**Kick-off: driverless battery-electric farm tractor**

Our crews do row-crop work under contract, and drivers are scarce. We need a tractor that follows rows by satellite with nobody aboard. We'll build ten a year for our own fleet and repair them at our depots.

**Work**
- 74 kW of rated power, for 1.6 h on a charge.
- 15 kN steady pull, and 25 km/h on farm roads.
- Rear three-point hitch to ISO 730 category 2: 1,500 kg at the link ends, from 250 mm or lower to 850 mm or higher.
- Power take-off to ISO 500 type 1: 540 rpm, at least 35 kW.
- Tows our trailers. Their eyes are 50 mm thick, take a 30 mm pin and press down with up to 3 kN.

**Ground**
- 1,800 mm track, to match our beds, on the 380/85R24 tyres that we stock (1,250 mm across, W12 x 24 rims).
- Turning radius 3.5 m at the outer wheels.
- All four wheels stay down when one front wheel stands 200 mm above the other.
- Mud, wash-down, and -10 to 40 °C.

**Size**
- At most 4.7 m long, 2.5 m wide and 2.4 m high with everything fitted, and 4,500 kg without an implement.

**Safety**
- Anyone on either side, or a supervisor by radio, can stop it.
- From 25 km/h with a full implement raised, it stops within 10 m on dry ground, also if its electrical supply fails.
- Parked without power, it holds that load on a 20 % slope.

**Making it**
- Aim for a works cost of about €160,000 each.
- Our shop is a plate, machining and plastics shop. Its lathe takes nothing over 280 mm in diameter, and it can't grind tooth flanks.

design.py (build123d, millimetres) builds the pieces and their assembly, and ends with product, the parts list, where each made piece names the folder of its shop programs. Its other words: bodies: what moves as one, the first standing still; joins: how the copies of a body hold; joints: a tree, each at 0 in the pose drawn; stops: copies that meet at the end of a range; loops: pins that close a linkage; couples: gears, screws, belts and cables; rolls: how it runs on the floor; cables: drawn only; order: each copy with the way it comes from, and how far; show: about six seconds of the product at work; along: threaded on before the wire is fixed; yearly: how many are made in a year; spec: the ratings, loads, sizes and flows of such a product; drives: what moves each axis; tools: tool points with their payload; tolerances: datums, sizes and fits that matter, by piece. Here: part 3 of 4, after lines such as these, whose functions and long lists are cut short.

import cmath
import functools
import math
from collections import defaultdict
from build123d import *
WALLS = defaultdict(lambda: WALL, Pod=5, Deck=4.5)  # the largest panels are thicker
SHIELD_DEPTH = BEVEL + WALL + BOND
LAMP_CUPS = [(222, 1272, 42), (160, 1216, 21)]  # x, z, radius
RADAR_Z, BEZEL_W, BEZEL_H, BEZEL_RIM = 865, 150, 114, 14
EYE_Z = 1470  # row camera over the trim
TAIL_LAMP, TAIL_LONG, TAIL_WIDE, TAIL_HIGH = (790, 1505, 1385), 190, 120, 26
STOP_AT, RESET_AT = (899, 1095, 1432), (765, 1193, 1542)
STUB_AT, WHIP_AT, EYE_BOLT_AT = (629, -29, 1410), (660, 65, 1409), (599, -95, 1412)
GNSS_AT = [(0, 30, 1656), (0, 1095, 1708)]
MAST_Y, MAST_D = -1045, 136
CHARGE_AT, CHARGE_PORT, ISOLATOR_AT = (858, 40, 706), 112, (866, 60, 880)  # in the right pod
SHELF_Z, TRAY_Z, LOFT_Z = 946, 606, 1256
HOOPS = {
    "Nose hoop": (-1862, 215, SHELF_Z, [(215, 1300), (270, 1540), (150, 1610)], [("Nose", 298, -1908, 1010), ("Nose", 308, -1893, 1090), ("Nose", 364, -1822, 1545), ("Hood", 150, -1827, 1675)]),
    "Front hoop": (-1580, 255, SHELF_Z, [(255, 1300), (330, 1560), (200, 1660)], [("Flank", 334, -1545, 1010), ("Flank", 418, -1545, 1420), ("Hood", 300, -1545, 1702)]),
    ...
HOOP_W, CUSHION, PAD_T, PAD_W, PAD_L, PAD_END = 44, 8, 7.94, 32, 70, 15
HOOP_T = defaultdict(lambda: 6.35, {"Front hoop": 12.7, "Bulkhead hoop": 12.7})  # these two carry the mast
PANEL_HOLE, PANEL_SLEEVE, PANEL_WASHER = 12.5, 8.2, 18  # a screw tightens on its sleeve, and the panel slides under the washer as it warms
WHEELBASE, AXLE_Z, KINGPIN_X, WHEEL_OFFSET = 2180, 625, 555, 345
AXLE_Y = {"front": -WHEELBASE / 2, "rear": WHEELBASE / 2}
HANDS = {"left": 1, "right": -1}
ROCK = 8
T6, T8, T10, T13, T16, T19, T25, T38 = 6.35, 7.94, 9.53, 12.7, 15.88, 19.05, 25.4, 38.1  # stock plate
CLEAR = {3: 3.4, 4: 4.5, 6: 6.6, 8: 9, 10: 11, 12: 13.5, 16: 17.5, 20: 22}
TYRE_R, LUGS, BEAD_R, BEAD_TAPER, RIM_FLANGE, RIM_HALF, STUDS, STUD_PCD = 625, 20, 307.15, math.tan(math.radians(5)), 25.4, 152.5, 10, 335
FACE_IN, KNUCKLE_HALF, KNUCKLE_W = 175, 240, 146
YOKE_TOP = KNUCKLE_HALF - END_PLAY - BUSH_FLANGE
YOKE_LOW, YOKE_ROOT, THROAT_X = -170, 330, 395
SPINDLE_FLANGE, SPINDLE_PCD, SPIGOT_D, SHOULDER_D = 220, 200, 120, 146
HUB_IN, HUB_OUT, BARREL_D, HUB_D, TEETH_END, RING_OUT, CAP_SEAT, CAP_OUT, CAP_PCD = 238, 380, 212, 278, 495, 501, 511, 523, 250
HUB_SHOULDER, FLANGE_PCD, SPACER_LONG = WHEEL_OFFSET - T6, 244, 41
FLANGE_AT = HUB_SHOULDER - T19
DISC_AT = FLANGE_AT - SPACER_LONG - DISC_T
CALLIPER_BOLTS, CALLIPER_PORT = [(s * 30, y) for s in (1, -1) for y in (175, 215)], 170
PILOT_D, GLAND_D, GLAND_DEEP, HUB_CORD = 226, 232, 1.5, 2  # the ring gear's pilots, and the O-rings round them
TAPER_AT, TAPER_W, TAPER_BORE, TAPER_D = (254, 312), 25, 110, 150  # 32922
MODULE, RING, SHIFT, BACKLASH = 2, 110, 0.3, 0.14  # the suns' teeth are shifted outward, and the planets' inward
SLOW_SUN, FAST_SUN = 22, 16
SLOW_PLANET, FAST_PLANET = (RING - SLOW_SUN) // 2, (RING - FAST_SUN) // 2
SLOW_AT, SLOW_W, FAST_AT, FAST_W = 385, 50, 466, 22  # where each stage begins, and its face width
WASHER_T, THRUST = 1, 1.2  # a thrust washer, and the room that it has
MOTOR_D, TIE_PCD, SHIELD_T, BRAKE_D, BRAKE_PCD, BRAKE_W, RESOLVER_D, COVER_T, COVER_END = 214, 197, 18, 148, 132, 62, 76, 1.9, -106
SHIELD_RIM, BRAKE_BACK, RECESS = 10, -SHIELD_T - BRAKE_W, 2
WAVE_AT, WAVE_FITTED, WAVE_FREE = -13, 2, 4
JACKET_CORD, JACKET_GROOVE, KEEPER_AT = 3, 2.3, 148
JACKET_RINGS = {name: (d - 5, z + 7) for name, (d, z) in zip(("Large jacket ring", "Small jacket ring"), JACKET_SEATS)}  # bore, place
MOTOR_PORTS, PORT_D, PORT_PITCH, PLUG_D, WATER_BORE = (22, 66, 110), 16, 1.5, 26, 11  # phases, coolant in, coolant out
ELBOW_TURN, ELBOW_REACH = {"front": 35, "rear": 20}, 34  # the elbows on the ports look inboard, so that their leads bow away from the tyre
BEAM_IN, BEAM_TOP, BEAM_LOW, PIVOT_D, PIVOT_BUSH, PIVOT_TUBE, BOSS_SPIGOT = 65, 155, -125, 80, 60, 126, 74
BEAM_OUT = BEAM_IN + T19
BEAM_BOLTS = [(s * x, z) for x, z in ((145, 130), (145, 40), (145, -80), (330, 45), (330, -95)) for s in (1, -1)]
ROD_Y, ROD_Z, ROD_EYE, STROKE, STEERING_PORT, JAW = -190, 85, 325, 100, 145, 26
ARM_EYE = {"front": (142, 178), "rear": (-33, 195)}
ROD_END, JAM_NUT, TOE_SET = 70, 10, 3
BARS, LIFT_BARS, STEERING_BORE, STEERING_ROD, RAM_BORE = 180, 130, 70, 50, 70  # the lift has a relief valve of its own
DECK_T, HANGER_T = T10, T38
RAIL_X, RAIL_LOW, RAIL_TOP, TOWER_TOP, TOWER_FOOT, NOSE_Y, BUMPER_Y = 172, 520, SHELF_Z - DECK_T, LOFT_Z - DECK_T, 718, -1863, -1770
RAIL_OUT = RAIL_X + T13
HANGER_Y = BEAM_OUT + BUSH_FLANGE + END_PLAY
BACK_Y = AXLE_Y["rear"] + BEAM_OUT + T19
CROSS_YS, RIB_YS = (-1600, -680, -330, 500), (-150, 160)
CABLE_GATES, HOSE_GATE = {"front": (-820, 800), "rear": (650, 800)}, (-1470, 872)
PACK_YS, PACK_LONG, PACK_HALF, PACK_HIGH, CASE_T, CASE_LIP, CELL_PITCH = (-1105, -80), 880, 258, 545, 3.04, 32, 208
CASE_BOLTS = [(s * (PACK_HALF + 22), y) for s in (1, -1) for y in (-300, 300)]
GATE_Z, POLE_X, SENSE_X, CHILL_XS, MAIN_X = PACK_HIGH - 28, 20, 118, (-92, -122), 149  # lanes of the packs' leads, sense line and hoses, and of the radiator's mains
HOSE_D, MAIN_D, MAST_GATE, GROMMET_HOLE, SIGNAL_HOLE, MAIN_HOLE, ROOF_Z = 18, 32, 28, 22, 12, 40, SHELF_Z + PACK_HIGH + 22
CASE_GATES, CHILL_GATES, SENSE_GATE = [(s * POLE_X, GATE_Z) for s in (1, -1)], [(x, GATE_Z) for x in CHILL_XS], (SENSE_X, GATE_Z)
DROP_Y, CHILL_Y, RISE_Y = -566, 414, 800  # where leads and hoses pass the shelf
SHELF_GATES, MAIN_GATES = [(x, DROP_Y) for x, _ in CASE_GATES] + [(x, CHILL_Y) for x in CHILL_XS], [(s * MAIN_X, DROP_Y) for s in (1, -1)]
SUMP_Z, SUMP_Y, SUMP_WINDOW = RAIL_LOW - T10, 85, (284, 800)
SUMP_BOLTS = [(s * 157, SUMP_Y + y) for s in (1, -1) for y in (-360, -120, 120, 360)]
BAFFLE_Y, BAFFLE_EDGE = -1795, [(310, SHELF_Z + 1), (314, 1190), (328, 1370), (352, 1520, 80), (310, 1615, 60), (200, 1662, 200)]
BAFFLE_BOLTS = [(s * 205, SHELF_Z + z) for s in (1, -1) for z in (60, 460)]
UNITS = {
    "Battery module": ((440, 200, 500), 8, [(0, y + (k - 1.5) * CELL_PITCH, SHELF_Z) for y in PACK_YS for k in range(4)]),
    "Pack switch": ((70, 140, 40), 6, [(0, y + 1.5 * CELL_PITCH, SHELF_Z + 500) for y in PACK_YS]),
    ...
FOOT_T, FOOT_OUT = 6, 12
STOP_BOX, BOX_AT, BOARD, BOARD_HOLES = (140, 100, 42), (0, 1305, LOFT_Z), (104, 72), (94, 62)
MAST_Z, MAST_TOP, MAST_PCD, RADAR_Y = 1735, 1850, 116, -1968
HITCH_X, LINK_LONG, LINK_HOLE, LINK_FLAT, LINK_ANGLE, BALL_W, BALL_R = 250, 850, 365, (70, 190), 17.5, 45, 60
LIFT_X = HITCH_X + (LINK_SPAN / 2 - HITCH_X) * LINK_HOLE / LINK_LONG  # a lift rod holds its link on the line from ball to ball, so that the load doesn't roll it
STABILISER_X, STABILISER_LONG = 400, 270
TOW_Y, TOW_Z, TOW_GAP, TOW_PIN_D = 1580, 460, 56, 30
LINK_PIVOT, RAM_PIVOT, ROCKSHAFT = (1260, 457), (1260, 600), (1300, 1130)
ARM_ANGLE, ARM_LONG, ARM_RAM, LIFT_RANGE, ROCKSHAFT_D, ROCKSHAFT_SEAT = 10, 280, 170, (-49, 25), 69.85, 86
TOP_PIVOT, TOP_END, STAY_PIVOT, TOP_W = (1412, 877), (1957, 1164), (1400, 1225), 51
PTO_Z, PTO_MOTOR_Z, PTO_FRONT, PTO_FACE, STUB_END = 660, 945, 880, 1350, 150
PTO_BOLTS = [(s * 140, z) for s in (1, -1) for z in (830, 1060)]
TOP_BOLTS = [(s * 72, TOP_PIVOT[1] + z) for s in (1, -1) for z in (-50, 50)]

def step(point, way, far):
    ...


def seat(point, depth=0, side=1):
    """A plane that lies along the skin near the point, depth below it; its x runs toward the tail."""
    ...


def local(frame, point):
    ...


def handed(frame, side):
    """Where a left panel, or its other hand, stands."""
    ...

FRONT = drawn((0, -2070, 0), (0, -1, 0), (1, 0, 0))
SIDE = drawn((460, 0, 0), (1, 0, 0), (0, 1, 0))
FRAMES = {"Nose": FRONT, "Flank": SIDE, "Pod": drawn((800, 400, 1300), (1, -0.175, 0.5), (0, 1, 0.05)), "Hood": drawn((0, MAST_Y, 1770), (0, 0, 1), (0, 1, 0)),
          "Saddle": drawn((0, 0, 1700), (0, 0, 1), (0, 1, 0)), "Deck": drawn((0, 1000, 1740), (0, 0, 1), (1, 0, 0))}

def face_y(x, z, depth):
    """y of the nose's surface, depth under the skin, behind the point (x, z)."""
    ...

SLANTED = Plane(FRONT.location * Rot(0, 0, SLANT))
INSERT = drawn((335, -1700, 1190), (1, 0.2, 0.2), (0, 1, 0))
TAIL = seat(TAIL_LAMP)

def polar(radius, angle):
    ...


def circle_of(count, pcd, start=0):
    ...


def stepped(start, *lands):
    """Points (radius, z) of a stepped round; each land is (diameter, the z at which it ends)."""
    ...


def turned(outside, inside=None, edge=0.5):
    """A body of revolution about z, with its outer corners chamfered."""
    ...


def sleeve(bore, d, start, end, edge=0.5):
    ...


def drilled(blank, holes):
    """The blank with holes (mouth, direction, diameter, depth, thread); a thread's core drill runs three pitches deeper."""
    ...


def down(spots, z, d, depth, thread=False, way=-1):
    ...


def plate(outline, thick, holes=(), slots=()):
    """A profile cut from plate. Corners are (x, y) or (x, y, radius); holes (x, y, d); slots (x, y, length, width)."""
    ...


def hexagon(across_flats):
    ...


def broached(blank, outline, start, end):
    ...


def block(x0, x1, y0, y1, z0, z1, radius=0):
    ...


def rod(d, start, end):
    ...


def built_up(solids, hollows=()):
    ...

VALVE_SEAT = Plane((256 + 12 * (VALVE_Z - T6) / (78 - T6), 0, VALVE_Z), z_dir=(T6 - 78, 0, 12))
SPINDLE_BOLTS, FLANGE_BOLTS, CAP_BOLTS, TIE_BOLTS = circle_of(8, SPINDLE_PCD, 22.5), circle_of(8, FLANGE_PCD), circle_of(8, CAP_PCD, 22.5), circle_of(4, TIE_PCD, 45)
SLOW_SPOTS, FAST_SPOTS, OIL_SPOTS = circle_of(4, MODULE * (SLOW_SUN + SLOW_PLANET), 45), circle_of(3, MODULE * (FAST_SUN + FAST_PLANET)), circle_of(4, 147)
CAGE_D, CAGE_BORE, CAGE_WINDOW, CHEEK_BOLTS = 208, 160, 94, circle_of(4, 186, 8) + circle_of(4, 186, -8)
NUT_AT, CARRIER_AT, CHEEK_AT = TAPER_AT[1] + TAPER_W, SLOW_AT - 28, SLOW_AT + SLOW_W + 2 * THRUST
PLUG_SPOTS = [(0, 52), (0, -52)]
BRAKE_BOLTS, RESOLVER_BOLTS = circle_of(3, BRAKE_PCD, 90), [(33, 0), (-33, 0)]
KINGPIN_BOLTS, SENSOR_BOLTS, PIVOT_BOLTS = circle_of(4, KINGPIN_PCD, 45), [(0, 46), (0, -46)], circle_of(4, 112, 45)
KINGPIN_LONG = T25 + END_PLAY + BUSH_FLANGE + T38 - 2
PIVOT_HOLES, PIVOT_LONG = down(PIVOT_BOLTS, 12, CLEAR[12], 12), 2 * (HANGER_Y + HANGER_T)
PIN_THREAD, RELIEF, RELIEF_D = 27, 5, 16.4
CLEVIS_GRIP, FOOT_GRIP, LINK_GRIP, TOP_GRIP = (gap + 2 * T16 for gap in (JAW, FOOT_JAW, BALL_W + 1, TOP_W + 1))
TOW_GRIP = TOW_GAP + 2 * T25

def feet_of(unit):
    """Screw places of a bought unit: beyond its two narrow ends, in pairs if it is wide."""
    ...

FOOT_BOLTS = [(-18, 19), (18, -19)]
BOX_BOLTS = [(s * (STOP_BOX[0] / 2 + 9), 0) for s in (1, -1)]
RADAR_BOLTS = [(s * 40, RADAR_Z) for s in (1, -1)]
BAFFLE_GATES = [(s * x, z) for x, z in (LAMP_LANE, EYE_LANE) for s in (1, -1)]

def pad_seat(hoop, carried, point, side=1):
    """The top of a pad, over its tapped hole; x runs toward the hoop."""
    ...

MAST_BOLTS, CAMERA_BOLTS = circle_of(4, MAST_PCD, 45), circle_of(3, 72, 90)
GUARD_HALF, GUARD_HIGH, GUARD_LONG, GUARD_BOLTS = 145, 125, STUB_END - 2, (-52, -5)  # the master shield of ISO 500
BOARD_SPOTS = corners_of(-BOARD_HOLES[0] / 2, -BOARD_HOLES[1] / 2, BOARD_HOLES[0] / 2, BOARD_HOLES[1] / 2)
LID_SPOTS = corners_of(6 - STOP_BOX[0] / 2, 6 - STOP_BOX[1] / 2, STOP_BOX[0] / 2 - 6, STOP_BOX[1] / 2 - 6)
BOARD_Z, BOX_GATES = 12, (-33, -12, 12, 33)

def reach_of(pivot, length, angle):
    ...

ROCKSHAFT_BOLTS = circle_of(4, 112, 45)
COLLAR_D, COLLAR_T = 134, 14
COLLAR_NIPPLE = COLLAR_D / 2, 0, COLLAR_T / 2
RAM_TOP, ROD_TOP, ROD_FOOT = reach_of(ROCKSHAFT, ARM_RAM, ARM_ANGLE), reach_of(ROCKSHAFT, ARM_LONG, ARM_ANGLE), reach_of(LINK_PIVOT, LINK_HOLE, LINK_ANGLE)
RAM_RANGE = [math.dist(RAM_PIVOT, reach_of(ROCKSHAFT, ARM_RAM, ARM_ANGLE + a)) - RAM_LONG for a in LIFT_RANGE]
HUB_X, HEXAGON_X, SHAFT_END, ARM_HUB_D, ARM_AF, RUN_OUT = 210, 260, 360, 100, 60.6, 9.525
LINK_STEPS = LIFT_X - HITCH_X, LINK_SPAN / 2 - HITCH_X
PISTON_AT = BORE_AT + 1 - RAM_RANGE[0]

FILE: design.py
# ---- Bought units
def unit(name, *extras):
    """A case on its feet, with what stands out of it."""
    (w, d, h), size, _ = UNITS[name]
    feet = [block(x - FOOT_OUT - 1, x + FOOT_OUT + 1, y - FOOT_OUT - 1, y + FOOT_OUT + 1, 0, FOOT_T) for x, y in feet_of(name)]
    return drilled(built_up([block(-w / 2, w / 2, -d / 2, d / 2, 0, h, 8), *feet, *extras]), down(feet_of(name), FOOT_T, CLEAR[size], FOOT_T))


def sockets(name, spots, d=30, high=28):
    h = UNITS[name][0][2]
    return [block(x - d / 2, x + d / 2, y - d / 2, y + d / 2, h, h + high, 4) for x, y in spots]


MODULE_THREADS = down(feet_of("Pack switch"), UNITS["Battery module"][0][2], 6, 14)


def make_battery_module():
    glands = sockets("Battery module", [(x, y) for x in (SENSE_X, *CHILL_XS) for y in (-70, 70)], 20)
    return drilled(unit("Battery module", *sockets("Battery module", [(60, -70), (60, 70)]), *glands, *(block(x - 15, x + 15, -102, 102, 20, 502) for x in (-150, 150))), MODULE_THREADS)


def make_pack_switch():
    return unit("Pack switch")


def make_inverter():
    return unit("Inverter", *sockets("Inverter", [(0, -55), (0, 0), (0, 55)], high=10), *(block(-44, 44, -70, 70, z, z + 6) for z in range(50, 160, 30)))


def make_distribution_box():
    return unit("Distribution box", *sockets("Distribution box", [(x, y) for x in range(-100, 101, 40) for y in (-110, 110)]), *sockets("Distribution box", [(0, 0)], 70, 45))


def make_converter():
    return unit("Converter", *sockets("Converter", [(0, -100), (0, 40), (0, 100)], 24, 16))


def make_control_battery():
    return unit("Control battery", *sockets("Control battery", [(0, 40), (0, 100)], 24, 26))


def make_vehicle_controller():
    return unit("Vehicle controller", block(-105, 105, -40, -10, 55, 70, 4))


def make_navigation_computer():
    return unit("Navigation computer", block(-105, 105, -45, -15, 85, 97, 4))


def make_safety_relay():
    return unit("Safety relay", *sockets("Safety relay", [(x, y) for x in (-18, 18) for y in (-40, 0, 40)], 18, 10))


def make_stop_receiver():
    return unit("Stop receiver", *sockets("Stop receiver", [(0, -40), (0, 40)], 18, 10))


def make_coolant_pump():
    return unit("Coolant pump", *sockets("Coolant pump", [(30, 0)], 18, 10))


MOTOR_LANE, INVERTER_TAP, TAP_YS = 71, -46, (60, 34)  # the manifold's unions; those of the flow lie outermost


def make_coolant_manifold():
    taps = [(s * MOTOR_LANE, y) for s in (1, -1) for y in (0, *TAP_YS, *(-y for y in TAP_YS))] + [(INVERTER_TAP, s * TAP_YS[0]) for s in (1, -1)]
    return unit("Coolant manifold", *sockets("Coolant manifold", taps, 22, 20))


def make_battery_chiller():
    return unit("Battery chiller", *sockets("Battery chiller", [(x, CHILL_Y - UNITS["Battery chiller"][2][0][1]) for x in CHILL_XS], 22, 10))


def make_charge_inlet():
    return unit("Charge inlet", *(rod(d, (x0, 0, CHARGE_AT[2] - TRAY_Z), (x1, 0, CHARGE_AT[2] - TRAY_Z)) for d, x0, x1 in ((66, -45, -96), (76, -96, -108))))


def make_power_pack():
    return unit("Power pack", rod(170, (0, 50, 320), (0, 50, 540)), rod(200, (0, 50, 320), (0, 50, 336)), rod(80, (-70, -100, 320), (-70, -100, 430)), rod(56, (70, -100, 320), (70, -100, 365)))


def make_valve_block():
    return unit("Valve block", *(rod(36, (0, y, 130), (0, y, 195)) for y in (-65, 0, 65)))


def make_brake_valve():
    return unit("Brake valve", rod(64, (38, 0, 90), (38, 0, 300)))


RADIATOR_THREADS = [((x, -30, z - SHELF_Z), (0, 1, 0), 6, 12, False) for x, z in BAFFLE_BOLTS]


def make_radiator():
    fan = Plane.XZ.offset(-30) * Pos(0, 260, -70) * built_up([sleeve(390, 410, 0, 70), rod(130, (0, 0, 0), (0, 0, 70)), *(Rot(0, 0, 45 * k) * block(-200, 200, -5, 5, 2, 10) for k in range(4))])
    return drilled(unit("Radiator", fan, block(-MAIN_X - 22, MAIN_X + 22, -26, 60, 520, 600, 5), rod(44, (0, 10, 600), (0, 10, 618))), RADIATOR_THREADS)


def make_radar():
    return drilled(block(-58, 58, -40, 40, 0, 30, 8), down([(x, 0) for x, _ in RADAR_BOLTS], 0, 6, 14, way=1))


def fitting(*lands, thread=16, edge=2):
    """What stands on the shell, on a threaded stem that a nut holds from inside."""
    return built_up([turned(stepped(0, *lands), edge=edge), rod(thread, (0, 0, -18), (0, 0, 0))])


def make_satellite_antenna():
    return fitting((34, 5), (128, 34), (104, 50), edge=7)


def make_stub_antenna():
    return fitting((30, 4), (66, 14), (30, 140))


def make_whip_antenna():
    return fitting((28, 14), (10, 60), (4, 170))


def make_stop_button():
    return fitting((32, 4), (62, 8), (26, 20), (42, 34), thread=22)


def make_isolator():
    return built_up([fitting((32, 4), (56, 16), thread=22), block(-24, 24, -6, 6, 15, 36, 5)])


def make_reset_button():
    return fitting((30, 12), (20, 20))


def make_tail_lamp():
    return fitting((26, 3), (50, 12))


def make_headlamp():
    """An LED on its stem, with a finned sink behind the shield."""
    return turned(stepped(-52, *((d, z + k) for z in range(-48, -20, 8) for d, k in ((34, 0), (22, 4))), (20, 3)))


def make_row_camera():
    return built_up([turned(stepped(-10, (15.8, 6))), block(-16, 16, -16, 16, -40, -8, 4)])


def make_eye_bolt():
    """For lifting the pod off."""
    return built_up([fitting((30, 10)), Pos(0, 0, 27) * Rot(90, 0, 0) * Solid.make_torus(18, 5)])


def make_screw(size, long):
    """ISO 4762"""
    head = {4: 7, 6: 10, 8: 13, 10: 16, 12: 18, 16: 24}[size]
    return broached(turned(stepped(-long, (size, 0), (head, size)), edge=0.4), hexagon(0.8 * size), 0.45 * size, size)


def make_set_screw():
    """ISO 4026"""
    return broached(turned(stepped(-25, (8, 0)), edge=0.6), hexagon(4), -5, 0)


def make_button_screw():
    return broached(turned([(3, -20), (3, 0), (PANEL_WASHER / 2, 0), (PANEL_WASHER / 2, 1.2), (5.25, 1.6), (4, 3.4), (2.4, 4.5)], edge=0.2), hexagon(4), 2, 5)


def hex_head(size, high):
    return plate(hexagon({12: 18, 16: 24, 20: 30, 22: 30}[size]), high)


def make_bolt(size, long):
    """ISO 4017"""
    return built_up([hex_head(size, 0.625 * size), rod(size, (0, 0, -long), (0, 0, 0))])


def make_nut(size, high, collar=0):
    return built_up([hex_head(size, high), rod(1.35 * size, (0, 0, 0), (0, 0, high + collar))], [rod(size, (0, 0, 0), (0, 0, high + collar))])


def make_wheel_nut():
    return built_up([hex_head(20, 22), sleeve(18, 44, 0, 6, 1.5)], [rod(20, (0, 0, 0), (0, 0, 22))])


def make_clinch_nut():
    return turned(stepped(-0.9, (8.7, 0), (11, 4)), stepped(-0.9, (6, 4)), 0.1)


def make_tapping_screw():
    return built_up([turned([(1.45, -9.5), (1.45, 0), (2.75, 0), (2.75, 1.4), (1.8, 2.41)], edge=0.1)], [Rot(0, 0, turn) * block(-1.4, 1.4, -0.3, 0.3, 1, 3) for turn in (0, 90)])


def make_grommet(hole, wall, bore):
    return turned(stepped(-2, (hole + 1.6, 0), (hole + 0.2, wall), (hole + 6, wall + 2)), stepped(-2, (bore, wall + 2)))


def make_magnet():
    return turned(stepped(0, (15.9, 6)), edge=0.3)


# ---- Where each copy stands, what it moves with, what holds it, and in which order it goes in
# Screws go in with thread lock, and the motors' faces, plugs and unions with sealant
PLACES, BODIES = defaultdict(list), defaultdict(list, frame=[])
JOINS, JOINTS, COUPLES, LOOPS, STOPS, DRIVES, WHEELS, FLOWS, HOOKS = [], [], [], [], [], [], [], [], []
LEFT, BACK, ABOVE = Vector(1, 0, 0), Vector(0, 1, 0), Vector(0, 0, 1)
HERE, OVER = Location(), Rot(180, 0, 0)
ACROSS, LENGTHWISE = Plane.XZ.location, Plane.YZ.location


def numbers(vector):
    return [round(v, 4) + 0 for v in vector]


def axis_of(at, way=ABOVE):
    return (at * Pos(way)).position - at.position


def level(z, way=1):
    return Pos(0, 0, z) * (HERE if way > 0 else OVER)


def aimed(origin, z_dir, x_dir=None):
    return Plane(origin=origin, x_dir=x_dir, z_dir=z_dir).location


class Bench:
    """A group that is built up in a frame of its own; unless told otherwise, its pieces move with one body."""

    def __init__(self, name, body="frame", frame=HERE):
        self.name, self.body, self.frame, self.steps = name, body, frame, []

    def aside(self, name, body=None):
        return Bench(f"{self.name} {name}", body or self.body, self.frame)

    def copy(self, piece, at, body=None):
        PLACES[piece].append(self.frame * at)
        BODIES[body or self.body].append(f"{piece}-{len(PLACES[piece])}")
        return BODIES[body or self.body][-1]

    def bring(self, copies, way, travel, then=None):
        """They come in along the way; where that is cramped, "then" is the move that leads on to the open."""
        way = axis_of(self.frame, way)
        moves = {"path": [numbers(way * travel), numbers(then)]} if then else {"from": numbers(way), "travel": travel}
        self.steps.append({"put": copies, **(moves if any("put" in s for s in self.steps) else {})})
        return copies

    def put(self, piece, at=HERE, way=None, travel=300, body=None, **joins):
        """One copy, along its own z if no way is given; each further word names a join and the copies that it is made to."""
        copy, = self.bring([self.copy(piece, at, body)], way or axis_of(at), travel)
        JOINS.extend([copy, other, kind] for kind, others in joins.items() for other in ([others] if isinstance(others, str) else others))
        return copy

    def pair(self, fixed, moving, body, at=HERE, way=None, travel=300, fixed_body=None):
        """The two parts of a bought unit."""
        return self.bring([self.copy(fixed, at, fixed_body), self.copy(moving, at, body)], way or axis_of(at), travel)

    def fasten(self, piece, spots, z, way=1, frame=HERE, travel=80, then=None):
        return self.bring([self.copy(piece, frame * Pos(x, y) * level(z, way)) for x, y in spots], axis_of(frame) * way, travel, then)

    def mount(self, group, way=ABOVE, travel=400):
        self.steps.append({"group": group.name, "steps": group.steps})
        self.bring(["@" + group.name], way, travel)

    def pin(self, piece, grip, at, body, then=None):
        self.put(piece, at * level(grip / 2), travel=grip + 35, body=body)
        self.bring([self.copy("Lock nut", at * level(-grip / 2, -1), body)], -axis_of(at), PIN_THREAD + 1, then)


def joint(name, on, at, span=None, kind="hinge"):
    """The body of that name moves about, or along, the z of its place."""
    JOINTS.append({"name": name, "type": kind, "on": on, "moves": name, "at": numbers(at.position), "axis": numbers(axis_of(at)), **({"range": [round(v, 2) for v in sorted(span)]} if span else {})})
    return name


def loop(first, second, at):
    LOOPS.append({"between": [first, second], "at": numbers(at.position), "axis": numbers(axis_of(at))})


def drive(name, by, rated, peak, speed, brake=True):
    DRIVES.append({"joint": name, "by": by, "rated": rated, "peak": peak, "speed": speed, "brake": brake})


def thrust(bore, bars=BARS):
    """Newtons on a piston at the relief pressure."""
    return bars / 10 * math.pi * bore ** 2 / 4


def swing(pivot, eye, end, moved):
    """Degrees that a lever turns when the far end of the rod at its eye has moved."""
    arm, link = math.dist(pivot, eye), math.dist(eye, end)
    hand = math.copysign(1, Vector(step(end, pivot, -1)).cross(Vector(step(eye, pivot, -1))).Z)
    lever = lambda to: cmath.rect(1, cmath.phase(to) + hand * math.acos((arm ** 2 + abs(to) ** 2 - link ** 2) / (2 * arm * abs(to))))
    return math.degrees(cmath.phase(lever(complex(*step(moved, pivot, -1))) / lever(complex(*step(end, pivot, -1)))))


def weld_knuckle(corner, axle, side):
    face = corner.put("Knuckle face", level(FACE_IN))
    for s in (1, -1):
        lug = corner.put("Knuckle lug", aimed((0, s * KNUCKLE_HALF, 0), BACK * s, ABOVE), weld=face)
        for x in (60, -60):
            corner.put("Knuckle gusset", aimed((x - s * T13 / 2, s * KNUCKLE_HALF, FACE_IN), LEFT * s, -BACK * s), -ABOVE, weld=[face, lug])
        corner.put(f"{axle.title()} steering arm", aimed((0, ROD_Z + s * (JAW + T16) / 2 + side * T16 / 2, 0), -BACK * side, ABOVE), -ABOVE, weld=face)


def build_motor(corner, axle, spindle, rotor_body):
    corner.put("Motor seal", level(187), -ABOVE, press=spindle)
    turning = corner.aside("armature", rotor_body)
    shaft = turning.put("Rotor shaft")
    rotor = turning.put("Rotor", way=-ABOVE, press=shaft)
    bearings = [turning.pair("Bearing outer ring", "Bearing inner ring", rotor_body, at, fixed_body=corner.body) for at in (level(FACE_IN - 6), level(5, -1))]
    corner.mount(turning, -ABOVE)
    case = corner.aside("motor case")
    jacket = corner.aside("jacket")
    stator = jacket.put("Stator", press=case.put("Motor housing"))
    jacket.steps.append({"put": [jacket.copy(ring, level(z)) for ring, (_, z) in JACKET_RINGS.items()], "in_place": "opened"})  # stretched into their grooves
    case.mount(jacket, -ABOVE)
    case.put("Set screw", aimed((0, MOTOR_D / 2, KEEPER_AT), BACK), travel=40)
    inward = -math.copysign(1, corner.frame.position.X * corner.frame.position.Y)
    lengthwise, inboard = polar(1, ELBOW_TURN[axle])
    for piece, z in zip(("Motor plug", "Hose union", "Hose union"), MOTOR_PORTS):
        case.put(piece, aimed((0, MOTOR_D / 2, z), BACK, (inward * lengthwise, 0, -inboard)), travel=40)
    corner.mount(case, -ABOVE)
    inlet, outlet = (numbers((union * Pos(31, 0, HOSE_D / 2 + 6)).position) for union in PLACES["Hose union"][-2:])
    FLOWS.append({"of": "water", "bar": 2, "in": inlet, "out": outlet, "bore": WATER_BORE - 1})
    corner.put("Wave spring", level(WAVE_AT), -ABOVE)
    corner.put("End shield", way=-ABOVE)
    corner.put("Brake key", way=BACK, travel=20, body=rotor_body, press=shaft)
    _, brake_disc = corner.pair("Brake", "Brake disc", rotor_body, way=-ABOVE)
    corner.fasten("Screw M6x75", BRAKE_BOLTS, BRAKE_BACK, -1)
    _, resolver_rotor = corner.pair("Resolver", "Resolver rotor", rotor_body, way=-ABOVE)
    corner.fasten("Screw M4x12", RESOLVER_BOLTS, BRAKE_BACK - 4, -1)
    corner.put("Motor grommet", level(COVER_END, -1), travel=30, snap=corner.put("Brake cover", way=-ABOVE))
    corner.fasten("Screw M8x200", TIE_BOLTS, -SHIELD_RIM - COVER_T, -1, travel=300)
    JOINS.extend([part, shaft, "press"] for part in (brake_disc, *(inner for _, inner in bearings)))
    JOINS.append([resolver_rotor, shaft, "glue"])
    JOINS.append([bearings[0][0], spindle, "press"])
    return [stator, rotor]


def fit_planets(bench, carrier, stage, name):
    """The planets of a stage, each on needle bearings and between thrust washers; gives their joints and copies."""
    spots, z, width, count, rows = {"Slow": (SLOW_SPOTS, SLOW_AT, SLOW_W, SLOW_PLANET, (4, 26)), "Fast": (FAST_SPOTS, FAST_AT, FAST_W, FAST_PLANET, (1,))}[stage]
    planets = []
    for k, (x, y) in enumerate(spots, 1):
        at, in_mesh = Pos(x, y, z), Rot(0, 0, math.degrees(math.atan2(y, x)) * (1 - RING / count))
        body = joint(f"{name} {stage.lower()} planet {k}", bench.body, bench.frame * at)
        gear = Bench(body + " gear", body, bench.frame * at * level(THRUST) * in_mesh)
        planet = gear.put(f"{stage} planet")
        for row in rows:
            gear.put(f"{stage} needle bearing", level(row), travel=60, press=planet)
        bench.put(f"{stage} planet washer", at, travel=120)
        bench.mount(gear, travel=120)
        bench.put(f"{stage} planet washer", at * level(width + 2 * THRUST - WASHER_T), travel=120)
        bench.put(f"{stage} planet pin", at, travel=120, press=carrier)
        planets.append((body, planet))
    return planets


def build_hub(corner, spindle, name, wheel, rotor_body):
    hub = corner.aside("hub", wheel)
    barrel = hub.put("Hub")
    hub.put("Wheel flange", level(FLANGE_AT), -ABOVE)
    hub.fasten("Wheel stud", circle_of(STUDS, STUD_PCD, 90), FLANGE_AT, -1)
    hub.put("Disc spacer", level(FLANGE_AT - SPACER_LONG), -ABOVE)
    hub.put("Service disc", level(DISC_AT), -ABOVE)
    hub.fasten("Screw M16x100", FLANGE_BOLTS, DISC_AT, -1)
    tapers = [hub.pair("Taper cup", "Taper cone", corner.body, level(TAPER_AT[0] + TAPER_W, -1))]
    hub.put("Hub seal", level(HUB_IN + 13, -1), press=barrel)
    corner.mount(hub)
    tapers.append(corner.pair("Taper cup", "Taper cone", corner.body, level(TAPER_AT[1]), fixed_body=wheel))
    JOINS.extend([cup, barrel, "press"] for cup, _ in tapers)
    JOINS.append([tapers[0][1], spindle, "press"])
    corner.put("Hub nut", level(NUT_AT))
    corner.put("Calliper", way=BACK)
    corner.fasten("Screw M16x50", CALLIPER_BOLTS, FACE_IN, -1)
    reaction = corner.put("Reaction carrier", press=spindle)
    corner.put("Sun bearing", level(SLOW_AT - 12), press=spindle)
    corner.put("Slow sun washer", level(SLOW_AT))
    second = corner.aside("second stage", joint(f"{name} carrier", corner.body, corner.frame * level(FAST_AT)))
    slow_sun = second.put("Slow sun")
    carrier = second.put("Planet carrier", press=slow_sun)
    second.put("Fast sun washer", level(FAST_AT))
    fast = fit_planets(second, carrier, "Fast", name)
    slow = fit_planets(corner, reaction, "Slow", name)
    corner.put("Carrier cheek", level(CHEEK_AT))
    corner.fasten("Screw M10x30", CHEEK_BOLTS, CHEEK_AT + T10)
    corner.mount(second)
    # Push fits: the flats carry the torque, and socket and cap shut the shaft in. With the quill drawn, the wheel rolls free for towing.
    quill = corner.aside("quill", rotor_body)
    shaft = quill.put("Drive shaft", Rot(0, 0, 30), press=f"Rotor shaft-{len(PLACES['Rotor shaft'])}")
    fast_sun = quill.put("Fast sun", press=shaft)
    corner.mount(quill)
    corner.put("Hub ring", level(HUB_OUT + GLAND_DEEP / 2), body=wheel)
    ring = corner.put("Ring gear", body=wheel)
    corner.put("Hub ring", level(RING_OUT - GLAND_DEEP / 2), body=wheel)
    cap = corner.aside("cap", wheel)
    cap.put("Thrust pad", way=-ABOVE, travel=30, press=cap.put("Hub cap"))
    corner.mount(cap)
    for piece, spots, z in (("Screw M12x150", CAP_BOLTS, CAP_SEAT), ("Plug washer", PLUG_SPOTS, CAP_OUT), ("Oil plug", PLUG_SPOTS, CAP_OUT + 1.5)):
        corner.bring([corner.copy(piece, Pos(x, y, z), wheel) for x, y in spots], ABOVE, 170)
    slow_ratio, fast_ratio = RING / SLOW_SUN + 1, RING / FAST_SUN + 1
    spin = slow_ratio * RING / FAST_PLANET
    COUPLES.extend({"follows": body, "drive": wheel, "ratio": RING / SLOW_PLANET, "between": [planet, ring]} for body, planet in slow)
    COUPLES.append({"follows": second.body, "drive": slow[0][0], "ratio": -SLOW_PLANET / SLOW_SUN, "between": [slow_sun, slow[0][1]]})
    COUPLES.extend({"follows": body, "drive": wheel, "ratio": spin, "between": [planet, ring], "planet": True} for body, planet in fast)
    COUPLES.append({"follows": rotor_body, "drive": fast[0][0], "ratio": (1 - slow_ratio * fast_ratio) / spin, "between": [fast_sun, fast[0][1]], "planet": True})


def corner_frame(axle, side):
    return aimed((side * KINGPIN_X, AXLE_Y[axle], AXLE_Z), LEFT * side, BACK * side)

def build_corner(beam, axle, hand):
    name, side = f"{axle} {hand}", HANDS[hand]
    kingpin, eye, end = (side * KINGPIN_X, 0), (side * (KINGPIN_X + ARM_EYE[axle][0]), -ARM_EYE[axle][1]), (side * ROD_EYE, ROD_Y)
    lock = [swing(kingpin, eye, end, step(end, (1, 0), s * STROKE)) for s in (1, -1)]
    corner = Bench(name, joint(f"{name} knuckle", beam.body, beam.frame * Pos(kingpin), lock), corner_frame(axle, side))
    wheel, rotor_body = (joint(f"{name} {part}", corner.body, corner.frame * level(z)) for part, z in (("wheel", WHEEL_OFFSET), ("rotor", FACE_IN / 2)))
    weld_knuckle(corner, axle, side)
    spindle = corner.put("Spindle")
    corner.fasten("Screw M16x40", SPINDLE_BOLTS, SPINDLE_FLANGE)
    drive(wheel, build_motor(corner, axle, spindle, rotor_body), 2700, 5400, 810)
    build_hub(corner, spindle, name, wheel, rotor_body)
    beam.mount(corner, LEFT * side)
    pins = Bench(name + " kingpins", corner.body, beam.frame * Pos(kingpin))
    pins.steps = beam.steps
    sensed = pins.aside("upper")
    sensed.put("Magnet", level(KNUCKLE_HALF + T25 - KINGPIN_LONG), -ABOVE, 20, glue=sensed.put("Kingpin", level(KNUCKLE_HALF + T25)))
    pins.mount(sensed, travel=100)
    pins.put("Kingpin", level(-KNUCKLE_HALF - T25, -1), travel=100)
    for way in (1, -1):
        pins.fasten("Screw M12x35", KINGPIN_BOLTS, way * (KNUCKLE_HALF + T25 + 14), way)
        pins.put("Grease nipple", level(way * (KNUCKLE_HALF + T25 + 14), way), travel=30)
    tie = beam.aside(f"{hand} tie", joint(f"{name} tie rod", f"{axle} steering", beam.frame * Pos(*end, ROD_Z)))
    way = (Vector(eye) - Vector(end)).normalized()
    tie.put(f"{axle.title()} tie rod", aimed((Vector(eye) + Vector(end)) / 2 + ABOVE * ROD_Z, way))
    for spot, toward in ((Vector(*end, ROD_Z), way), (Vector(*eye, ROD_Z), -way)):
        tie.put("Jam nut", aimed(spot + toward * ROD_END, toward), -toward, 50)
        tie.put("Rod end", aimed(spot, ABOVE, toward), -toward, 40)
    beam.mount(tie, -BACK, 120)
    beam.pin("Clevis pin", CLEVIS_GRIP, Pos(*end, ROD_Z), f"{axle} steering")
    beam.pin("Clevis pin", CLEVIS_GRIP, Pos(*eye, ROD_Z), corner.body)
    loop(tie.body, corner.body, beam.frame * Pos(*eye, ROD_Z))


def build_axle(axle, body):
    beam = Bench(axle + " axle", body, Pos(0, AXLE_Y[axle], AXLE_Z))
    back = beam.put("Beam side", Pos(0, BEAM_OUT) * ACROSS)
    webs = [beam.put("Beam chord", level(z), -BACK, weld=back) for z in (BEAM_LOW + 3, BEAM_TOP - T13 - 3)]
    tips = [aimed((side * KINGPIN_X, 0, 0), ABOVE, LEFT * side) for side in (1, -1)]
    ends = [beam.put("Beam end", tip * LENGTHWISE * level(THROAT_X - T13 - KINGPIN_X), -BACK, weld=[back, *webs]) for tip in tips]
    uppers, lowers = ([beam.put(piece, tip * level(z), -BACK, weld=[back, end]) for tip, end in zip(tips, ends)] for piece, z in (("Upper yoke", YOKE_TOP - T38), ("Lower yoke", YOKE_LOW)))
    front = beam.put("Beam side", Pos(0, -BEAM_IN) * ACROSS, weld=webs + ends + uppers + lowers)
    tube = beam.put("Pivot tube", ACROSS, weld=[front, back]) if body != "frame" else None
    bosses = [beam.put("Thrust boss", tip * level(-YOKE_TOP, -1), weld=lower) for tip, lower in zip(tips, lowers)]
    for tip, upper, boss in zip(tips, uppers, bosses):
        beam.put("Kingpin bush", tip * level(YOKE_TOP), press=upper)
        beam.put("Kingpin bush", tip * level(-YOKE_TOP, -1), press=boss)
        beam.put("Core plug", tip * level(YOKE_LOW + T38), travel=40, press=boss)
        beam.put("Angle sensor", tip * level(YOKE_TOP - T38, -1), axis_of(tip, LEFT))
        beam.fasten("Screw M6x16", SENSOR_BOLTS, YOKE_TOP - T38 - 6, -1, tip)
    for way in (1, -1) if tube else ():
        beam.put("Pivot bush", ACROSS * level(way * BEAM_OUT, way), press=tube)
    steering = joint(axle + " steering", body, beam.frame * aimed((0, ROD_Y, ROD_Z), LEFT), (-STROKE, STROKE), "slide")
    cylinder = beam.pair("Steering barrel", "Steering rod", steering, Pos(0, ROD_Y, ROD_Z), -BACK)
    beam.fasten("Screw M16x160", BEAM_BOLTS[:4], 36 - ROD_Y, frame=ACROSS, travel=200)
    push = thrust(STEERING_BORE) - thrust(STEERING_ROD)
    drive(steering, cylinder, int(0.8 * push), int(push), 50)
    STOPS.extend({"joint": steering, "at": s * STROKE, "between": cylinder} for s in (1, -1))
    for hand in HANDS:
        build_corner(beam, axle, hand)
    return beam


def weld_frame(shop):
    right = shop.put("Rail", LENGTHWISE * level(-RAIL_OUT))
    between = [("Crossmember", y + T13 / 2) for y in CROSS_YS] + [("Pivot hanger", AXLE_Y["front"] + y) for y in (-HANGER_Y, HANGER_Y + HANGER_T)] + [("Rear plate", BACK_Y + T19)]
    webs = [shop.put(piece, Pos(0, y) * ACROSS, LEFT, weld=right) for piece, y in between]
    rails = {-1: right, 1: shop.put("Rail", LENGTHWISE * level(RAIL_X), weld=webs)}
    both = list(rails.values())
    shop.put("Front plate", Pos(0, BUMPER_Y) * ACROSS, weld=both)
    axle_plate = shop.put("Axle plate", Pos(0, BACK_Y) * ACROSS, -ABOVE, 400, weld=both)
    for z in (-TOW_GRIP / 2, TOW_GAP / 2):
        shop.put("Tow jaw", level(TOW_Z + z), BACK, weld=axle_plate)
    shop.put("Belly plate", level(SUMP_Z), -ABOVE, weld=both)
    shelf = shop.put("Shelf", level(RAIL_TOP), travel=400, weld=both)
    shop.put("Radar plate", Pos(0, RADAR_Y + T6) * ACROSS, weld=shelf)
    shop.put("Stay lug", LENGTHWISE * level(TOP_W / 2 - T13), BACK, weld=shop.put("Loft", level(TOWER_TOP), weld=both))
    for hand, side in HANDS.items():
        tray = shop.put(f"{hand.title()} tray", level(TRAY_Z - DECK_T), LEFT * side, weld=rails[side])
        for y in RIB_YS:
            shop.put("Outrigger", aimed((0, y + side * T13 / 2, 0), -BACK * side, LEFT * side), -ABOVE, weld=[tray, rails[side]])
        for piece, middle, pivot, grip in (("Link cheek", HITCH_X, LINK_PIVOT, LINK_GRIP), ("Link cheek", LIFT_X, RAM_PIVOT, LINK_GRIP), ("Stabiliser cheek", STABILISER_X, LINK_PIVOT, CLEVIS_GRIP)):
            for x in (-grip / 2, grip / 2 - T16):
                shop.put(piece, Pos(side * middle + x, *pivot) * LENGTHWISE, BACK, weld=axle_plate)
    for piece, spots in (("Shelf grommet", SHELF_GATES), ("Main grommet", MAIN_GATES)):
        for spot in spots:
            shop.put(piece, Pos(*spot, RAIL_TOP), travel=40, snap=shelf)
    for side, rail in rails.items():
        for piece, spot in [("Rail grommet", spot) for spot in CABLE_GATES.values()] + [("Hose grommet", HOSE_GATE)] * (side > 0):
            shop.put(piece, Pos(0, *spot) * LENGTHWISE * level(side * RAIL_X, side), travel=40, snap=rail)
    return rails


def hang_axles(shop, rails):
    pivot = aimed((0, AXLE_Y["front"], AXLE_Z), BACK, LEFT)
    shop.mount(build_axle("front", joint("axle rock", "frame", pivot, (-ROCK, ROCK))), -ABOVE, 700)
    JOINTS[0]["holds_by"] = "load"
    STOPS.extend({"joint": "axle rock", "at": -side * ROCK, "between": ["Beam side-1", rail]} for side, rail in rails.items())
    shop.fasten("Pivot pin", [(0, 0)], HANGER_Y + HANGER_T, frame=pivot, travel=PIVOT_LONG + 4, then=ABOVE * -300)
    shop.fasten("Screw M12x30", PIVOT_BOLTS, HANGER_Y + HANGER_T + 12, frame=pivot)
    for z, way in ((PIVOT_LONG / 2 + 12, 1), (-PIVOT_LONG / 2, -1)):
        shop.fasten("Grease nipple", [(0, 0)], z, way, pivot, 30)
    shop.mount(build_axle("rear", "frame"), -ABOVE, 700)
    shop.fasten("Screw M16x40", BEAM_BOLTS, 0, -1, Pos(0, BACK_Y, AXLE_Z) * ACROSS)


def lever(x, pivot, toward):
    """A place in the hitch: z across the tractor, x from the pivot toward another point."""
    return aimed((x, *pivot), LEFT, (0, *step(toward, pivot, -1)))


def fit_take_off(shop):
    shop.pin("Tow pin", TOW_GRIP, Pos(0, TOW_Y, TOW_Z), "frame")
    stub = aimed((0, PTO_FACE, PTO_Z), BACK, LEFT)
    unit = shop.bring([shop.copy("Take-off drive", HERE), shop.copy("Take-off shaft", stub, joint("power take-off", "frame", stub))], BACK, 600)
    drive("power take-off", unit, 700, 1060, 3240, False)
    shop.fasten("Screw M16x35", PTO_BOLTS, -BACK_Y - T19 - 16, -1, ACROSS)
    shop.put("Shaft guard", Pos(0, PTO_FACE + 2 + GUARD_LONG / 2, PTO_Z) * ACROSS, BACK)
    for side in (1, -1):
        shop.fasten("Screw M8x20", [(PTO_FACE + 14, PTO_Z + z) for z in GUARD_BOLTS], side * (GUARD_HALF + CASE_T), side, LENGTHWISE, 40)
    bracket = shop.aside("top link bracket")
    base = bracket.put("Top link base", Pos(0, PTO_FACE + T16) * ACROSS)
    for x in (-TOP_GRIP / 2, TOP_GRIP / 2 - T16):
        bracket.put("Top link lug", LENGTHWISE * level(x), BACK, weld=base)
    shop.mount(bracket, BACK)
    shop.fasten("Screw M16x35", TOP_BOLTS, -PTO_FACE - T16, -1, ACROSS)
    # The top link is stowed, pinned to its stay; it swings on its pin only with an implement on
    shop.put("Top link", lever(0, TOP_PIVOT, TOP_END), BACK)
    shop.pin("Top pin", TOP_GRIP, lever(0, TOP_PIVOT, TOP_END), "frame")
    shop.put("Stay", lever(TOP_W / 2, STAY_PIVOT, TOP_END), BACK)
    shop.fasten("Screw M10x20", [STAY_PIVOT], TOP_W / 2 + T8, frame=LENGTHWISE)
    shop.pin("Clevis pin", TOP_W + T8, lever(T8 / 2, TOP_END, TOP_PIVOT), "frame")


def build_hitch(shop):
    rockshaft = lever(0, ROCKSHAFT, ROD_TOP)
    lift = joint("hitch lift", "frame", rockshaft, LIFT_RANGE)
    for side in (1, -1):
        at = Pos(0, *ROCKSHAFT) * LENGTHWISE * level(side * RAIL_OUT, side)
        shop.put("Rockshaft bush", at)
        shop.fasten("Screw M10x25", ROCKSHAFT_BOLTS, COLLAR_T, frame=at)
        shop.put("Grease nipple", at * aimed(COLLAR_NIPPLE, LEFT), travel=40)
    shop.put("Rockshaft", rockshaft, travel=2 * SHAFT_END + 40, body=lift)
    for hand, side in HANDS.items():
        x = side * LIFT_X
        arm = shop.aside(f"{hand} lift arm", lift)
        hub = arm.put("Arm hub", rockshaft * level(0, side))
        arm.put("Ball end", lever(x, ROD_TOP, ROCKSHAFT), weld=arm.put("Lift arm", rockshaft * level(x - T25 / 2), weld=hub))
        shop.mount(arm, LEFT * side, 170)
        shop.put("End washer", rockshaft * level(side * SHAFT_END, side), travel=40, body=lift)
        shop.put("Screw M12x30", rockshaft * level(side * (SHAFT_END + T6), side), travel=60, body=lift)
        root = lever(side * HITCH_X, LINK_PIVOT, ROD_FOOT)  # with its stabiliser locked, the link turns about the line through both their balls
        link = shop.aside(f"{hand} link", joint(f"{hand} lower link", "frame", root, [swing(LINK_PIVOT, ROD_FOOT, ROD_TOP, reach_of(ROCKSHAFT, ARM_LONG, ARM_ANGLE + a)) for a in LIFT_RANGE]))
        flat = root * Rot(side * 90, 0, 0)
        bar = link.put("Lower link", flat)
        link.put("Ball end", root, weld=bar)
        HOOKS.append(link.put("Ball end", root * Pos(LINK_LONG, 0, side * LINK_STEPS[1]) * Rot(0, 0, 180), weld=bar))
        for z in (JAW / 2, -JAW / 2 - T16):
            link.put("Stabiliser lug", flat * level(z), LEFT * side, weld=bar)
        anchor = lever(side * STABILISER_X, LINK_PIVOT, ROD_FOOT)
        link.put("Stabiliser", anchor, LEFT * side)
        link.pin("Clevis pin", CLEVIS_GRIP, anchor * aimed((STABILISER_LONG, 0, 0), BACK), link.body)
        ram = lever(x, RAM_PIVOT, RAM_TOP)
        barrel = joint(f"{hand} lift barrel", "frame", ram)
        piston = joint(f"{hand} lift piston", barrel, ram * Pos(PISTON_AT, 0) * Rot(0, 90, 0), RAM_RANGE, "slide")
        shop.pair("Lift barrel", "Lift piston", piston, ram * level(0, side), Vector(0, 0.8, -0.6), 500, barrel)
        shop.pin("Link pin", LINK_GRIP, ram * level(0, side), "frame", BACK * 400)
        top, foot = lever(x, ROD_TOP, ROD_FOOT), lever(x, ROD_FOOT, ROD_TOP)
        drop = joint(f"{hand} lift rod", lift, top)
        shop.put("Lift rod", top, BACK, body=drop)
        shop.mount(link, -ABOVE, 300)
        shop.pin("Link pin", LINK_GRIP, root * level(0, -side), "frame")
        shop.pin("Clevis pin", CLEVIS_GRIP, anchor * level(0, side), "frame", ABOVE * -200)
        for piece, grip, at, body in (("Clevis pin", CLEVIS_GRIP, lever(x, RAM_TOP, RAM_PIVOT), piston), ("Link pin", LINK_GRIP, top, drop), ("Foot pin", FOOT_GRIP, foot, drop)):
            shop.pin(piece, grip, at * level(0, side), body)
        loop(piston, lift, lever(x, RAM_TOP, RAM_PIVOT))
        loop(drop, link.body, foot)
    eye = Vector(RAM_TOP)  # the torque with the arms as drawn; at the top it is 10.7 kNm, where the load asks less too
    torque = 2 * thrust(RAM_BORE, LIFT_BARS) * (eye - ROCKSHAFT).cross((eye - RAM_PIVOT).normalized()).Z / 1000
    drive(lift, ["Lift barrel-1", "Lift piston-1"], int(0.8 * torque), int(torque), 22)


def fit_unit(shop, name):
    _, size, places = UNITS[name]
    for at in places:
        shop.put(name, Pos(at), travel=700)
        shop.fasten(f"Screw M{size}x16", feet_of(name), FOOT_T, frame=Pos(at))


def fit_electrics(shop):
    plant = Bench("cooling plant")
    plant.put("Cooling tray", level(SUMP_Z - DECK_T))
    for name, (*_, places) in UNITS.items():
        fit_unit(plant if places[0][2] == SUMP_Z else shop, name)
    shop.mount(plant, -ABOVE)
    shop.fasten("Screw M8x20", SUMP_BOLTS, SUMP_Z - DECK_T, -1)
    for k, y in enumerate(PACK_YS, 1):
        case = Bench(f"battery case {k}", frame=Pos(0, y, SHELF_Z))
        sides = [case.put("Case side", Rot(0, 0, turn) * ACROSS, ABOVE, 600) for turn in (0, 180)]
        ends = {way: case.put("Case end", ACROSS * level(way * (PACK_LONG - CASE_T) / 2 - CASE_T / 2), -BACK * way, weld=sides) for way in (1, -1)}
        front = ("Breather plug", "Case grommet", "Signal grommet") if k > 1 else ("Breather plug", "Breather plug", "Blind plug")
        for way, pieces in ((1, front), (-1, ("Case grommet", "Case grommet", "Signal grommet"))):
            for piece, spot in ((piece, spot) for piece, spots in zip(pieces, (CASE_GATES, CHILL_GATES, [SENSE_GATE])) for spot in spots):
                case.put(piece, ACROSS * Pos(spot) * level(way * (PACK_LONG / 2 - CASE_T), way), travel=30, snap=ends[way])
        nuts = case.fasten("Clinch nut", CASE_BOLTS, PACK_HIGH - CASE_T, -1)
        JOINS.extend([nut, sides[x < 0], "press"] for nut, (x, _) in zip(nuts, CASE_BOLTS))
        shop.mount(case, travel=700)
        shop.fasten("Screw M8x12", CASE_BOLTS, CASE_T, frame=case.frame)
        shop.put("Case lid", case.frame * level(PACK_HIGH))
        shop.fasten("Screw M6x12", CASE_BOLTS, PACK_HIGH + CASE_T, frame=case.frame)
    box = Bench("stop unit", frame=Pos(BOX_AT))
    shell = box.put("Stop box")
    for x in BOX_GATES:
        box.put("Signal grommet", Pos(x, 3 - STOP_BOX[1] / 2, BOARD_Z + 7) * ACROSS, travel=30, snap=shell)
    for piece, spots, z, thick in (("Stop board", BOARD_SPOTS, BOARD_Z, 1.6), ("Stop box lid", LID_SPOTS, STOP_BOX[2], CASE_T)):
        box.put(piece, level(z))
        box.fasten("Tapping screw", spots, z + thick)
    shop.mount(box)
    shop.fasten("Screw M6x16", BOX_BOLTS, FOOT_T, frame=box.frame)
    screen = Bench("baffle", frame=Pos(0, BAFFLE_Y) * ACROSS)
    baffle = screen.put("Baffle")
    for spot in BAFFLE_GATES:
        screen.put("Signal grommet", Pos(spot), travel=30, snap=baffle)
    shop.mount(screen, -BACK)
    shop.fasten("Screw M6x12", BAFFLE_BOLTS, CASE_T, frame=screen.frame)
    shop.put("Radar", Pos(0, RADAR_Y, RADAR_Z) * ACROSS)
    shop.fasten("Screw M6x16", RADAR_BOLTS, -RADAR_Y - T6, -1, ACROSS)


def pad_tops(name):
    return [pad_seat(name, carried, point, side).location for side in (1, -1) for carried, *point in HOOPS[name][-1]]


def weld_hoop(bench, name):
    y, span, z, *_ = HOOPS[name]
    bow = bench.put(name, Pos(0, y + HOOP_T[name] / 2) * ACROSS, ABOVE)
    for side in (1, -1):
        bench.put("Hoop foot", Pos(side * span, y, z), -ABOVE, weld=bow)
    for top in pad_tops(name):
        bench.put("Shell pad", top * level(-PAD_T), travel=40, weld=bow)
    return bow


def fit_mast(bench, bows):
    spine = bench.put("Spine", LENGTHWISE * level(-T10 / 2), ABOVE, weld=bows)
    foot = Pos(0, MAST_Y, MAST_Z - T6)
    bench.put("Mast grommet", foot * Pos(MAST_GATE, 0), travel=30, snap=bench.put("Mast plate", foot, weld=spine))
    mast = Bench("mast", frame=Pos(0, MAST_Y))
    mast.put("Mast")
    pan = joint("camera pan", "frame", mast.frame * level(MAST_TOP + 100))
    drive(pan, mast.pair("Camera base", "Camera head", pan, level(MAST_TOP)), 1, 2, 80, False)
    mast.fasten("Screw M6x20", CAMERA_BOLTS, MAST_TOP - 8, -1, travel=140)
    bench.mount(mast)
    bench.fasten("Screw M8x20", MAST_BOLTS, MAST_Z - T6, -1, mast.frame)


def fit_hoops(shop):
    for names in (["Nose hoop"], ["Front hoop", "Bulkhead hoop"], ["Pod hoop"], ["Waist hoop"], ["Deck hoop"], ["Tail hoop"]):
        bench = Bench(names[0].lower() + " weldment")
        bows = [weld_hoop(bench, name) for name in names]
        if len(bows) > 1:
            fit_mast(bench, bows)
        tops = [top for name in names for top in pad_tops(name)]
        for k, top in enumerate(tops, len(PLACES["Cushion"]) + 1):
            bench.put("Cushion", top, travel=40, glue=f"Shell pad-{k}")
        shop.mount(bench, travel=1300)
        for y, span, z, *_ in (HOOPS[name] for name in names):
            for side in (1, -1):
                shop.fasten("Screw M8x16", FOOT_BOLTS, z + T6, frame=Pos(side * span, y), travel=18, then=LEFT * side * 400)


def resting(point, side, d, depth=0):
    """Where a flat face of that diameter comes to rest on the outside of the shell, or on the inside of a wall so deep."""
    way = -1 if depth else 1
    on = seat(point, depth)
    rise = max(way * local(on, seat(on.from_local_coords(p), depth).origin).Z for p in circle_of(12, d))
    return seat(point, depth, side).location * level(way * max(0, rise), way)


def fit_through(bench, piece, point, side=1, nut="Stem nut", wall=WALLS["Pod"]):
    bench.put(piece, resting(point, side, 30), travel=40)
    bench.put(nut, resting(point, side, 27 if nut == "Stem nut" else 33, wall), travel=30)


def fit_panel(shop, bench, name, way, sides=(1, -1)):
    shop.mount(bench, way, 700)
    for point in (point for *_, mounts in HOOPS.values() for on, *point in mounts if on == name):
        for side in sides:
            shop.put("Shell screw", resting(point, side, PANEL_WASHER), travel=40)


def dress_nose():
    nose = Bench("nose")
    shield = nose.put("Shield", FRONT.location, BACK, glue=nose.put("Nose", FRONT.location))
    for piece in ("Trim", "Radar bezel"):
        nose.put(piece, FRONT.location, glue=shield)
    nose.put("Row camera", Pos(0, face_y(0, EYE_Z, SHIELD_DEPTH), EYE_Z) * ACROSS, BACK, glue=shield)
    for hand, side in HANDS.items():
        nose.put(f"{hand.title()} front insert", handed(SLANTED, side), glue=shield)
        reflector = nose.put(f"{hand.title()} reflector", handed(FRONT, side), glue=shield)
        for x, z, _ in LAMP_CUPS:
            nose.put("Headlamp", Pos(side * x, face_y(x, z, SHIELD_DEPTH), z) * ACROSS, BACK, glue=reflector)
        nose.put(f"{hand.title()} lens", handed(FRONT, side), glue=reflector)
    return nose


def fit_shell(shop):
    fit_panel(shop, dress_nose(), "Nose", -BACK)
    for hand, side in HANDS.items():
        flank = Bench(hand + " flank")
        side_panel = flank.put(f"{hand.title()} flank", handed(SIDE, side))
        for piece, frame in (("side insert", INSERT), ("gill", SIDE)):
            flank.put(f"{hand.title()} {piece}", handed(frame, side), -LEFT * side, glue=side_panel)
        fit_panel(shop, flank, "Flank", LEFT * side, [side])
        wing = Bench(hand + " pod")
        fender = wing.put(f"{hand.title()} pod", handed(FRAMES["Pod"], side))
        fit_through(wing, "Tail lamp", TAIL_LAMP, side)
        wing.put(f"{hand.title()} tail lens", handed(TAIL, side), travel=60, glue=fender)
        fit_through(wing, "Stop button", STOP_AT, side, "Button nut")
        for piece, point in [("Reset button", RESET_AT), ("Stub antenna", STUB_AT), ("Whip antenna", WHIP_AT), ("Eye bolt", EYE_BOLT_AT)] * (side > 0):
            fit_through(wing, piece, point)
        if side < 0:
            fit_through(wing, "Isolator", ISOLATOR_AT, side, "Button nut")
        fit_panel(shop, wing, "Pod", axis_of(handed(FRAMES["Pod"], side)), [side])
    for name, point in zip(("Saddle", "Deck", "Hood"), (*GNSS_AT, None)):
        lid = Bench(name.lower())
        lid.put(name, FRAMES[name].location)
        if point:
            fit_through(lid, "Satellite antenna", point, wall=WALLS[name])
        fit_panel(shop, lid, name, ABOVE)


def fit_wheel(shop, axle, hand):
    body, side = f"{axle} {hand} wheel", HANDS[hand]
    wheel = Bench(body + " with tyre", body, corner_frame(axle, side) * level(WHEEL_OFFSET))
    outer = wheel.put("Outer rim", weld=wheel.put("Inner rim", OVER))
    wheel.put("Tyre valve", VALVE_SEAT.location, travel=30, press=outer)
    WHEELS.append([body, wheel.put("Tyre", level(0, side), travel=450, press=outer)])
    shop.mount(wheel, LEFT * side, 500)
    shop.bring([wheel.copy("Wheel nut", Pos(x, y, T6)) for x, y in circle_of(STUDS, STUD_PCD, 90)], LEFT * side, 200)


def build_tractor():
    shop = Bench("tractor")
    hang_axles(shop, weld_frame(shop))
    for stage in (fit_take_off, build_hitch, fit_electrics, fit_hoops, fit_shell):
        stage(shop)
    for axle in AXLE_Y:
        for hand in HANDS:
            fit_wheel(shop, axle, hand)
    return shop.steps


ORDER = build_tractor()


# Each ends in a keyed plug or a union, and is sleeved and tied to the frame every 300; the sleeves and ties are left out
CABLES = []
ORANGE, BLACK = "#e86a10 plastic", "black rubber"
POLES = [(40, BLACK), (100, "red plastic")]  # of the 24 V supply
# A wheel motor's three leads hang in a loop at the front; at the rear they are tied to the shelf's edge and arch over the tie rod.
# Each point of the first lead, the step to the next lead, and their direction
SLACK = {"front": [((-150, 210, 30), (20, 25, -20), (1, -0.5, 0))],
         "rear": [((-220, 370, 260), (5, 30, -30), (1, -1.1, 0.8)), ((-130, 230, 280), (30, 0, 0), (1, -0.9, -1))]}


def cable(d, finish, *corners, after=()):
    """Laid on the frame from corner to corner, with bends of over three diameters; after are its points on moving bodies."""
    points = [Vector(c) for c in corners]
    ways = [(b - a).normalized() for a, b in zip(points, points[1:])]
    laid = [(points[0], ways[0])]
    for corner, into, out in zip(points[1:], ways, ways[1:]):
        lead = 3.2 * d * max(0.4, math.tan(math.radians(into.get_angle(out)) / 2))
        laid += [(corner - into * lead, into), (corner + out * lead, out)]
    through = [("frame", *p) for p in (*laid, (points[-1], ways[-1]))] + list(after)
    CABLES.append({"d": d, "finish": finish, "through": [[body, numbers(at), numbers(way)] for body, at, way in through]})


def arch(d, finish, start, z, *corners):
    """Up from a socket, along at the height z past each (x, y), and up or down to the last point."""
    cable(d, finish, start, *((x, y, z) for x, y, *_ in (start, *corners)), corners[-1])


def port(name, x=0, y=0, above=0, k=0):
    """A place on top of a bought unit."""
    (_, _, high), _, places = UNITS[name]
    return step(places[k], (x, y, high + above), 1)


def gate(axle, side, lane, y, z):
    """From a lane between the rails, out through the hole beside an axle."""
    at = step(CABLE_GATES[axle], (-math.copysign(1, AXLE_Y[axle]) * y, z), 1)
    return [(lane, *at), (side * (RAIL_OUT + 15), *at)]


def at_corner(axle, hand, *points, body=None):
    """Points and directions on a knuckle, as (outward from the kingpin, toward the other axle, up)."""
    side, inward = HANDS[hand], -math.copysign(1, AXLE_Y[axle])
    return [(body or f"{axle} {hand} knuckle", (side * (KINGPIN_X + x), AXLE_Y[axle] + inward * y, AXLE_Z + z), (side * u, inward * v, w)) for (x, y, z), (u, v, w) in points]


def to_motor(axle, hand, k):
    """A slack loop that ends on a port of the motor."""
    knee, into = (MOTOR_PORTS[k], 0, (MOTOR_D + (HOSE_D if k else PLUG_D)) / 2 + 6), (*polar(1, ELBOW_TURN[axle] - 90), 0)
    slack = ((step(at, pitch, k), Vector(way).normalized()) for at, pitch, way in SLACK[axle])
    return at_corner(axle, hand, *slack, body="axle rock" if axle == "front" else "frame") + at_corner(axle, hand, (step(knee, into, -ELBOW_REACH), into))


def wire_drives():
    for k, (x, y, _) in enumerate(UNITS["Inverter"][2]):
        axle, rank = list(AXLE_Y)[k // 3], k % 3
        phases, signals, supply = (port("Inverter", 0, math.copysign(55, y) * s, 10, k) for s in (1, 0, -1))
        layer, place = 846 + 25 * rank, 5 - 2 * rank - k // 3
        rise = lambda start, lane: [start, (*start[:2], layer), (lane, start[1], layer)]
        feeder = port("Distribution box", 40 * place - 100, -110, 28)
        arch(14 if place else 18, ORANGE, supply, 1235 + 16 * place, (x, feeder[1]), feeder)
        if rank < 2:
            hand, side = list(HANDS.items())[rank]
            sensor, beam = YOKE_TOP - T38 - 13, "axle rock" if axle == "front" else "frame"
            cable(18, BLACK, *rise(phases, side * 40), *gate(axle, side, side * 40, 22, 22), after=to_motor(axle, hand, 0))
            cable(10, BLACK, *rise(signals, side * 55), *gate(axle, side, side * 55, -22, -22),
                  after=at_corner(axle, hand, ((-300, 230, 40), (0, 0, -1)), ((-200, 220, -190), (1, 0, 0)), ((-125, 125, -80), (0, -0.8, 0.6)), body=beam)
                  + at_corner(axle, hand, ((COVER_END - 32, 12, -30), (0, -0.4, 0.9)), ((COVER_END, 0, 0), (1, 0, 0))))
            cable(5, BLACK, *rise(step(signals, (0, 10, 0), 1), side * 6), *gate(axle, side, side * 6, -22, 22),
                  after=at_corner(axle, hand, ((-60, 50, sensor), (0, -1, 0)), ((-19, 0, sensor), (1, 0, 0)), body=beam))
        elif axle == "front":
            for d, start, lane, z in ((18, phases, 370, 1040), (10, signals, 335, 1100)):
                cable(d, ORANGE if d > 10 else BLACK, *rise(start, lane), (lane, start[1], z), (lane, 85, z), (450, 85, z))
        else:
            for d, start, lane in ((18, phases, 0), (10, signals, 25)):
                cable(d, ORANGE if d > 10 else BLACK, *rise(start, lane), (lane, PTO_FRONT, 860))


def wire_supply():
    z = SHELF_Z + GATE_Z
    socket = lambda k: port("Distribution box", 100 - 40 * k, 110, 28)
    for pack, middle in enumerate(PACK_YS):
        for y in (middle - CELL_PITCH, middle, middle + CELL_PITCH):
            cable(16, ORANGE, (60, y - 19, z), (60, y + 19, z))
        first, last = middle - 1.5 * CELL_PITCH - 70, middle + 1.5 * CELL_PITCH
        cable(16, ORANGE, (45, first, z), (-POLE_X, first, z), (-POLE_X, last - 70, z))
        cable(16, ORANGE, (45, last + 62, z), (35, last + 62, z))
        for pole, (x, _) in enumerate(CASE_GATES):
            end, riser = socket(2 - 2 * pack + pole), math.copysign(46, x)
            way = [(x, 480, z)] if pack else [(x, DROP_Y, z), (x, DROP_Y, 735), (x, 560, 735), (riser, RISE_Y, 735), (riser, RISE_Y, 1250 - 25 * pole)]
            cable(16, ORANGE, (x, last + 70, z), *way, (*end[:2], way[-1][2]), end)
    x, modules = SENSE_X, [y for _, y, _ in UNITS["Battery module"][2]]
    for y, following in zip(modules, modules[1:]):
        cable(6, BLACK, (x, y + 80, z), (x, following - 80, z))
    end = port("Distribution box", 90, -40)
    cable(6, BLACK, (x, modules[-1] + 80, z), (x, 400, z), (x, 400, 1190), (-12, 400, 1190), (-12, end[1], 1190), (*end[:2], 1190), end)
    arch(10, ORANGE, socket(4), 1340, port("Converter", 0, -100, 16))
    cable(10, ORANGE, (-60, 430, 660), (-60, 540, 660), (-110, RISE_Y, 660), (-110, RISE_Y, 1040), (-110, 710, 1040))
    cable(18, ORANGE, port("Charge inlet"), (*port("Charge inlet")[:2], 1150), (-600, 330, 1170), (-460, 520, 1180), (*socket(5)[:2], 1250), socket(5))
    for y, finish in POLES:
        arch(9, finish, port("Converter", 0, y, 16), 1225, port("Control battery", -6, y, 26))
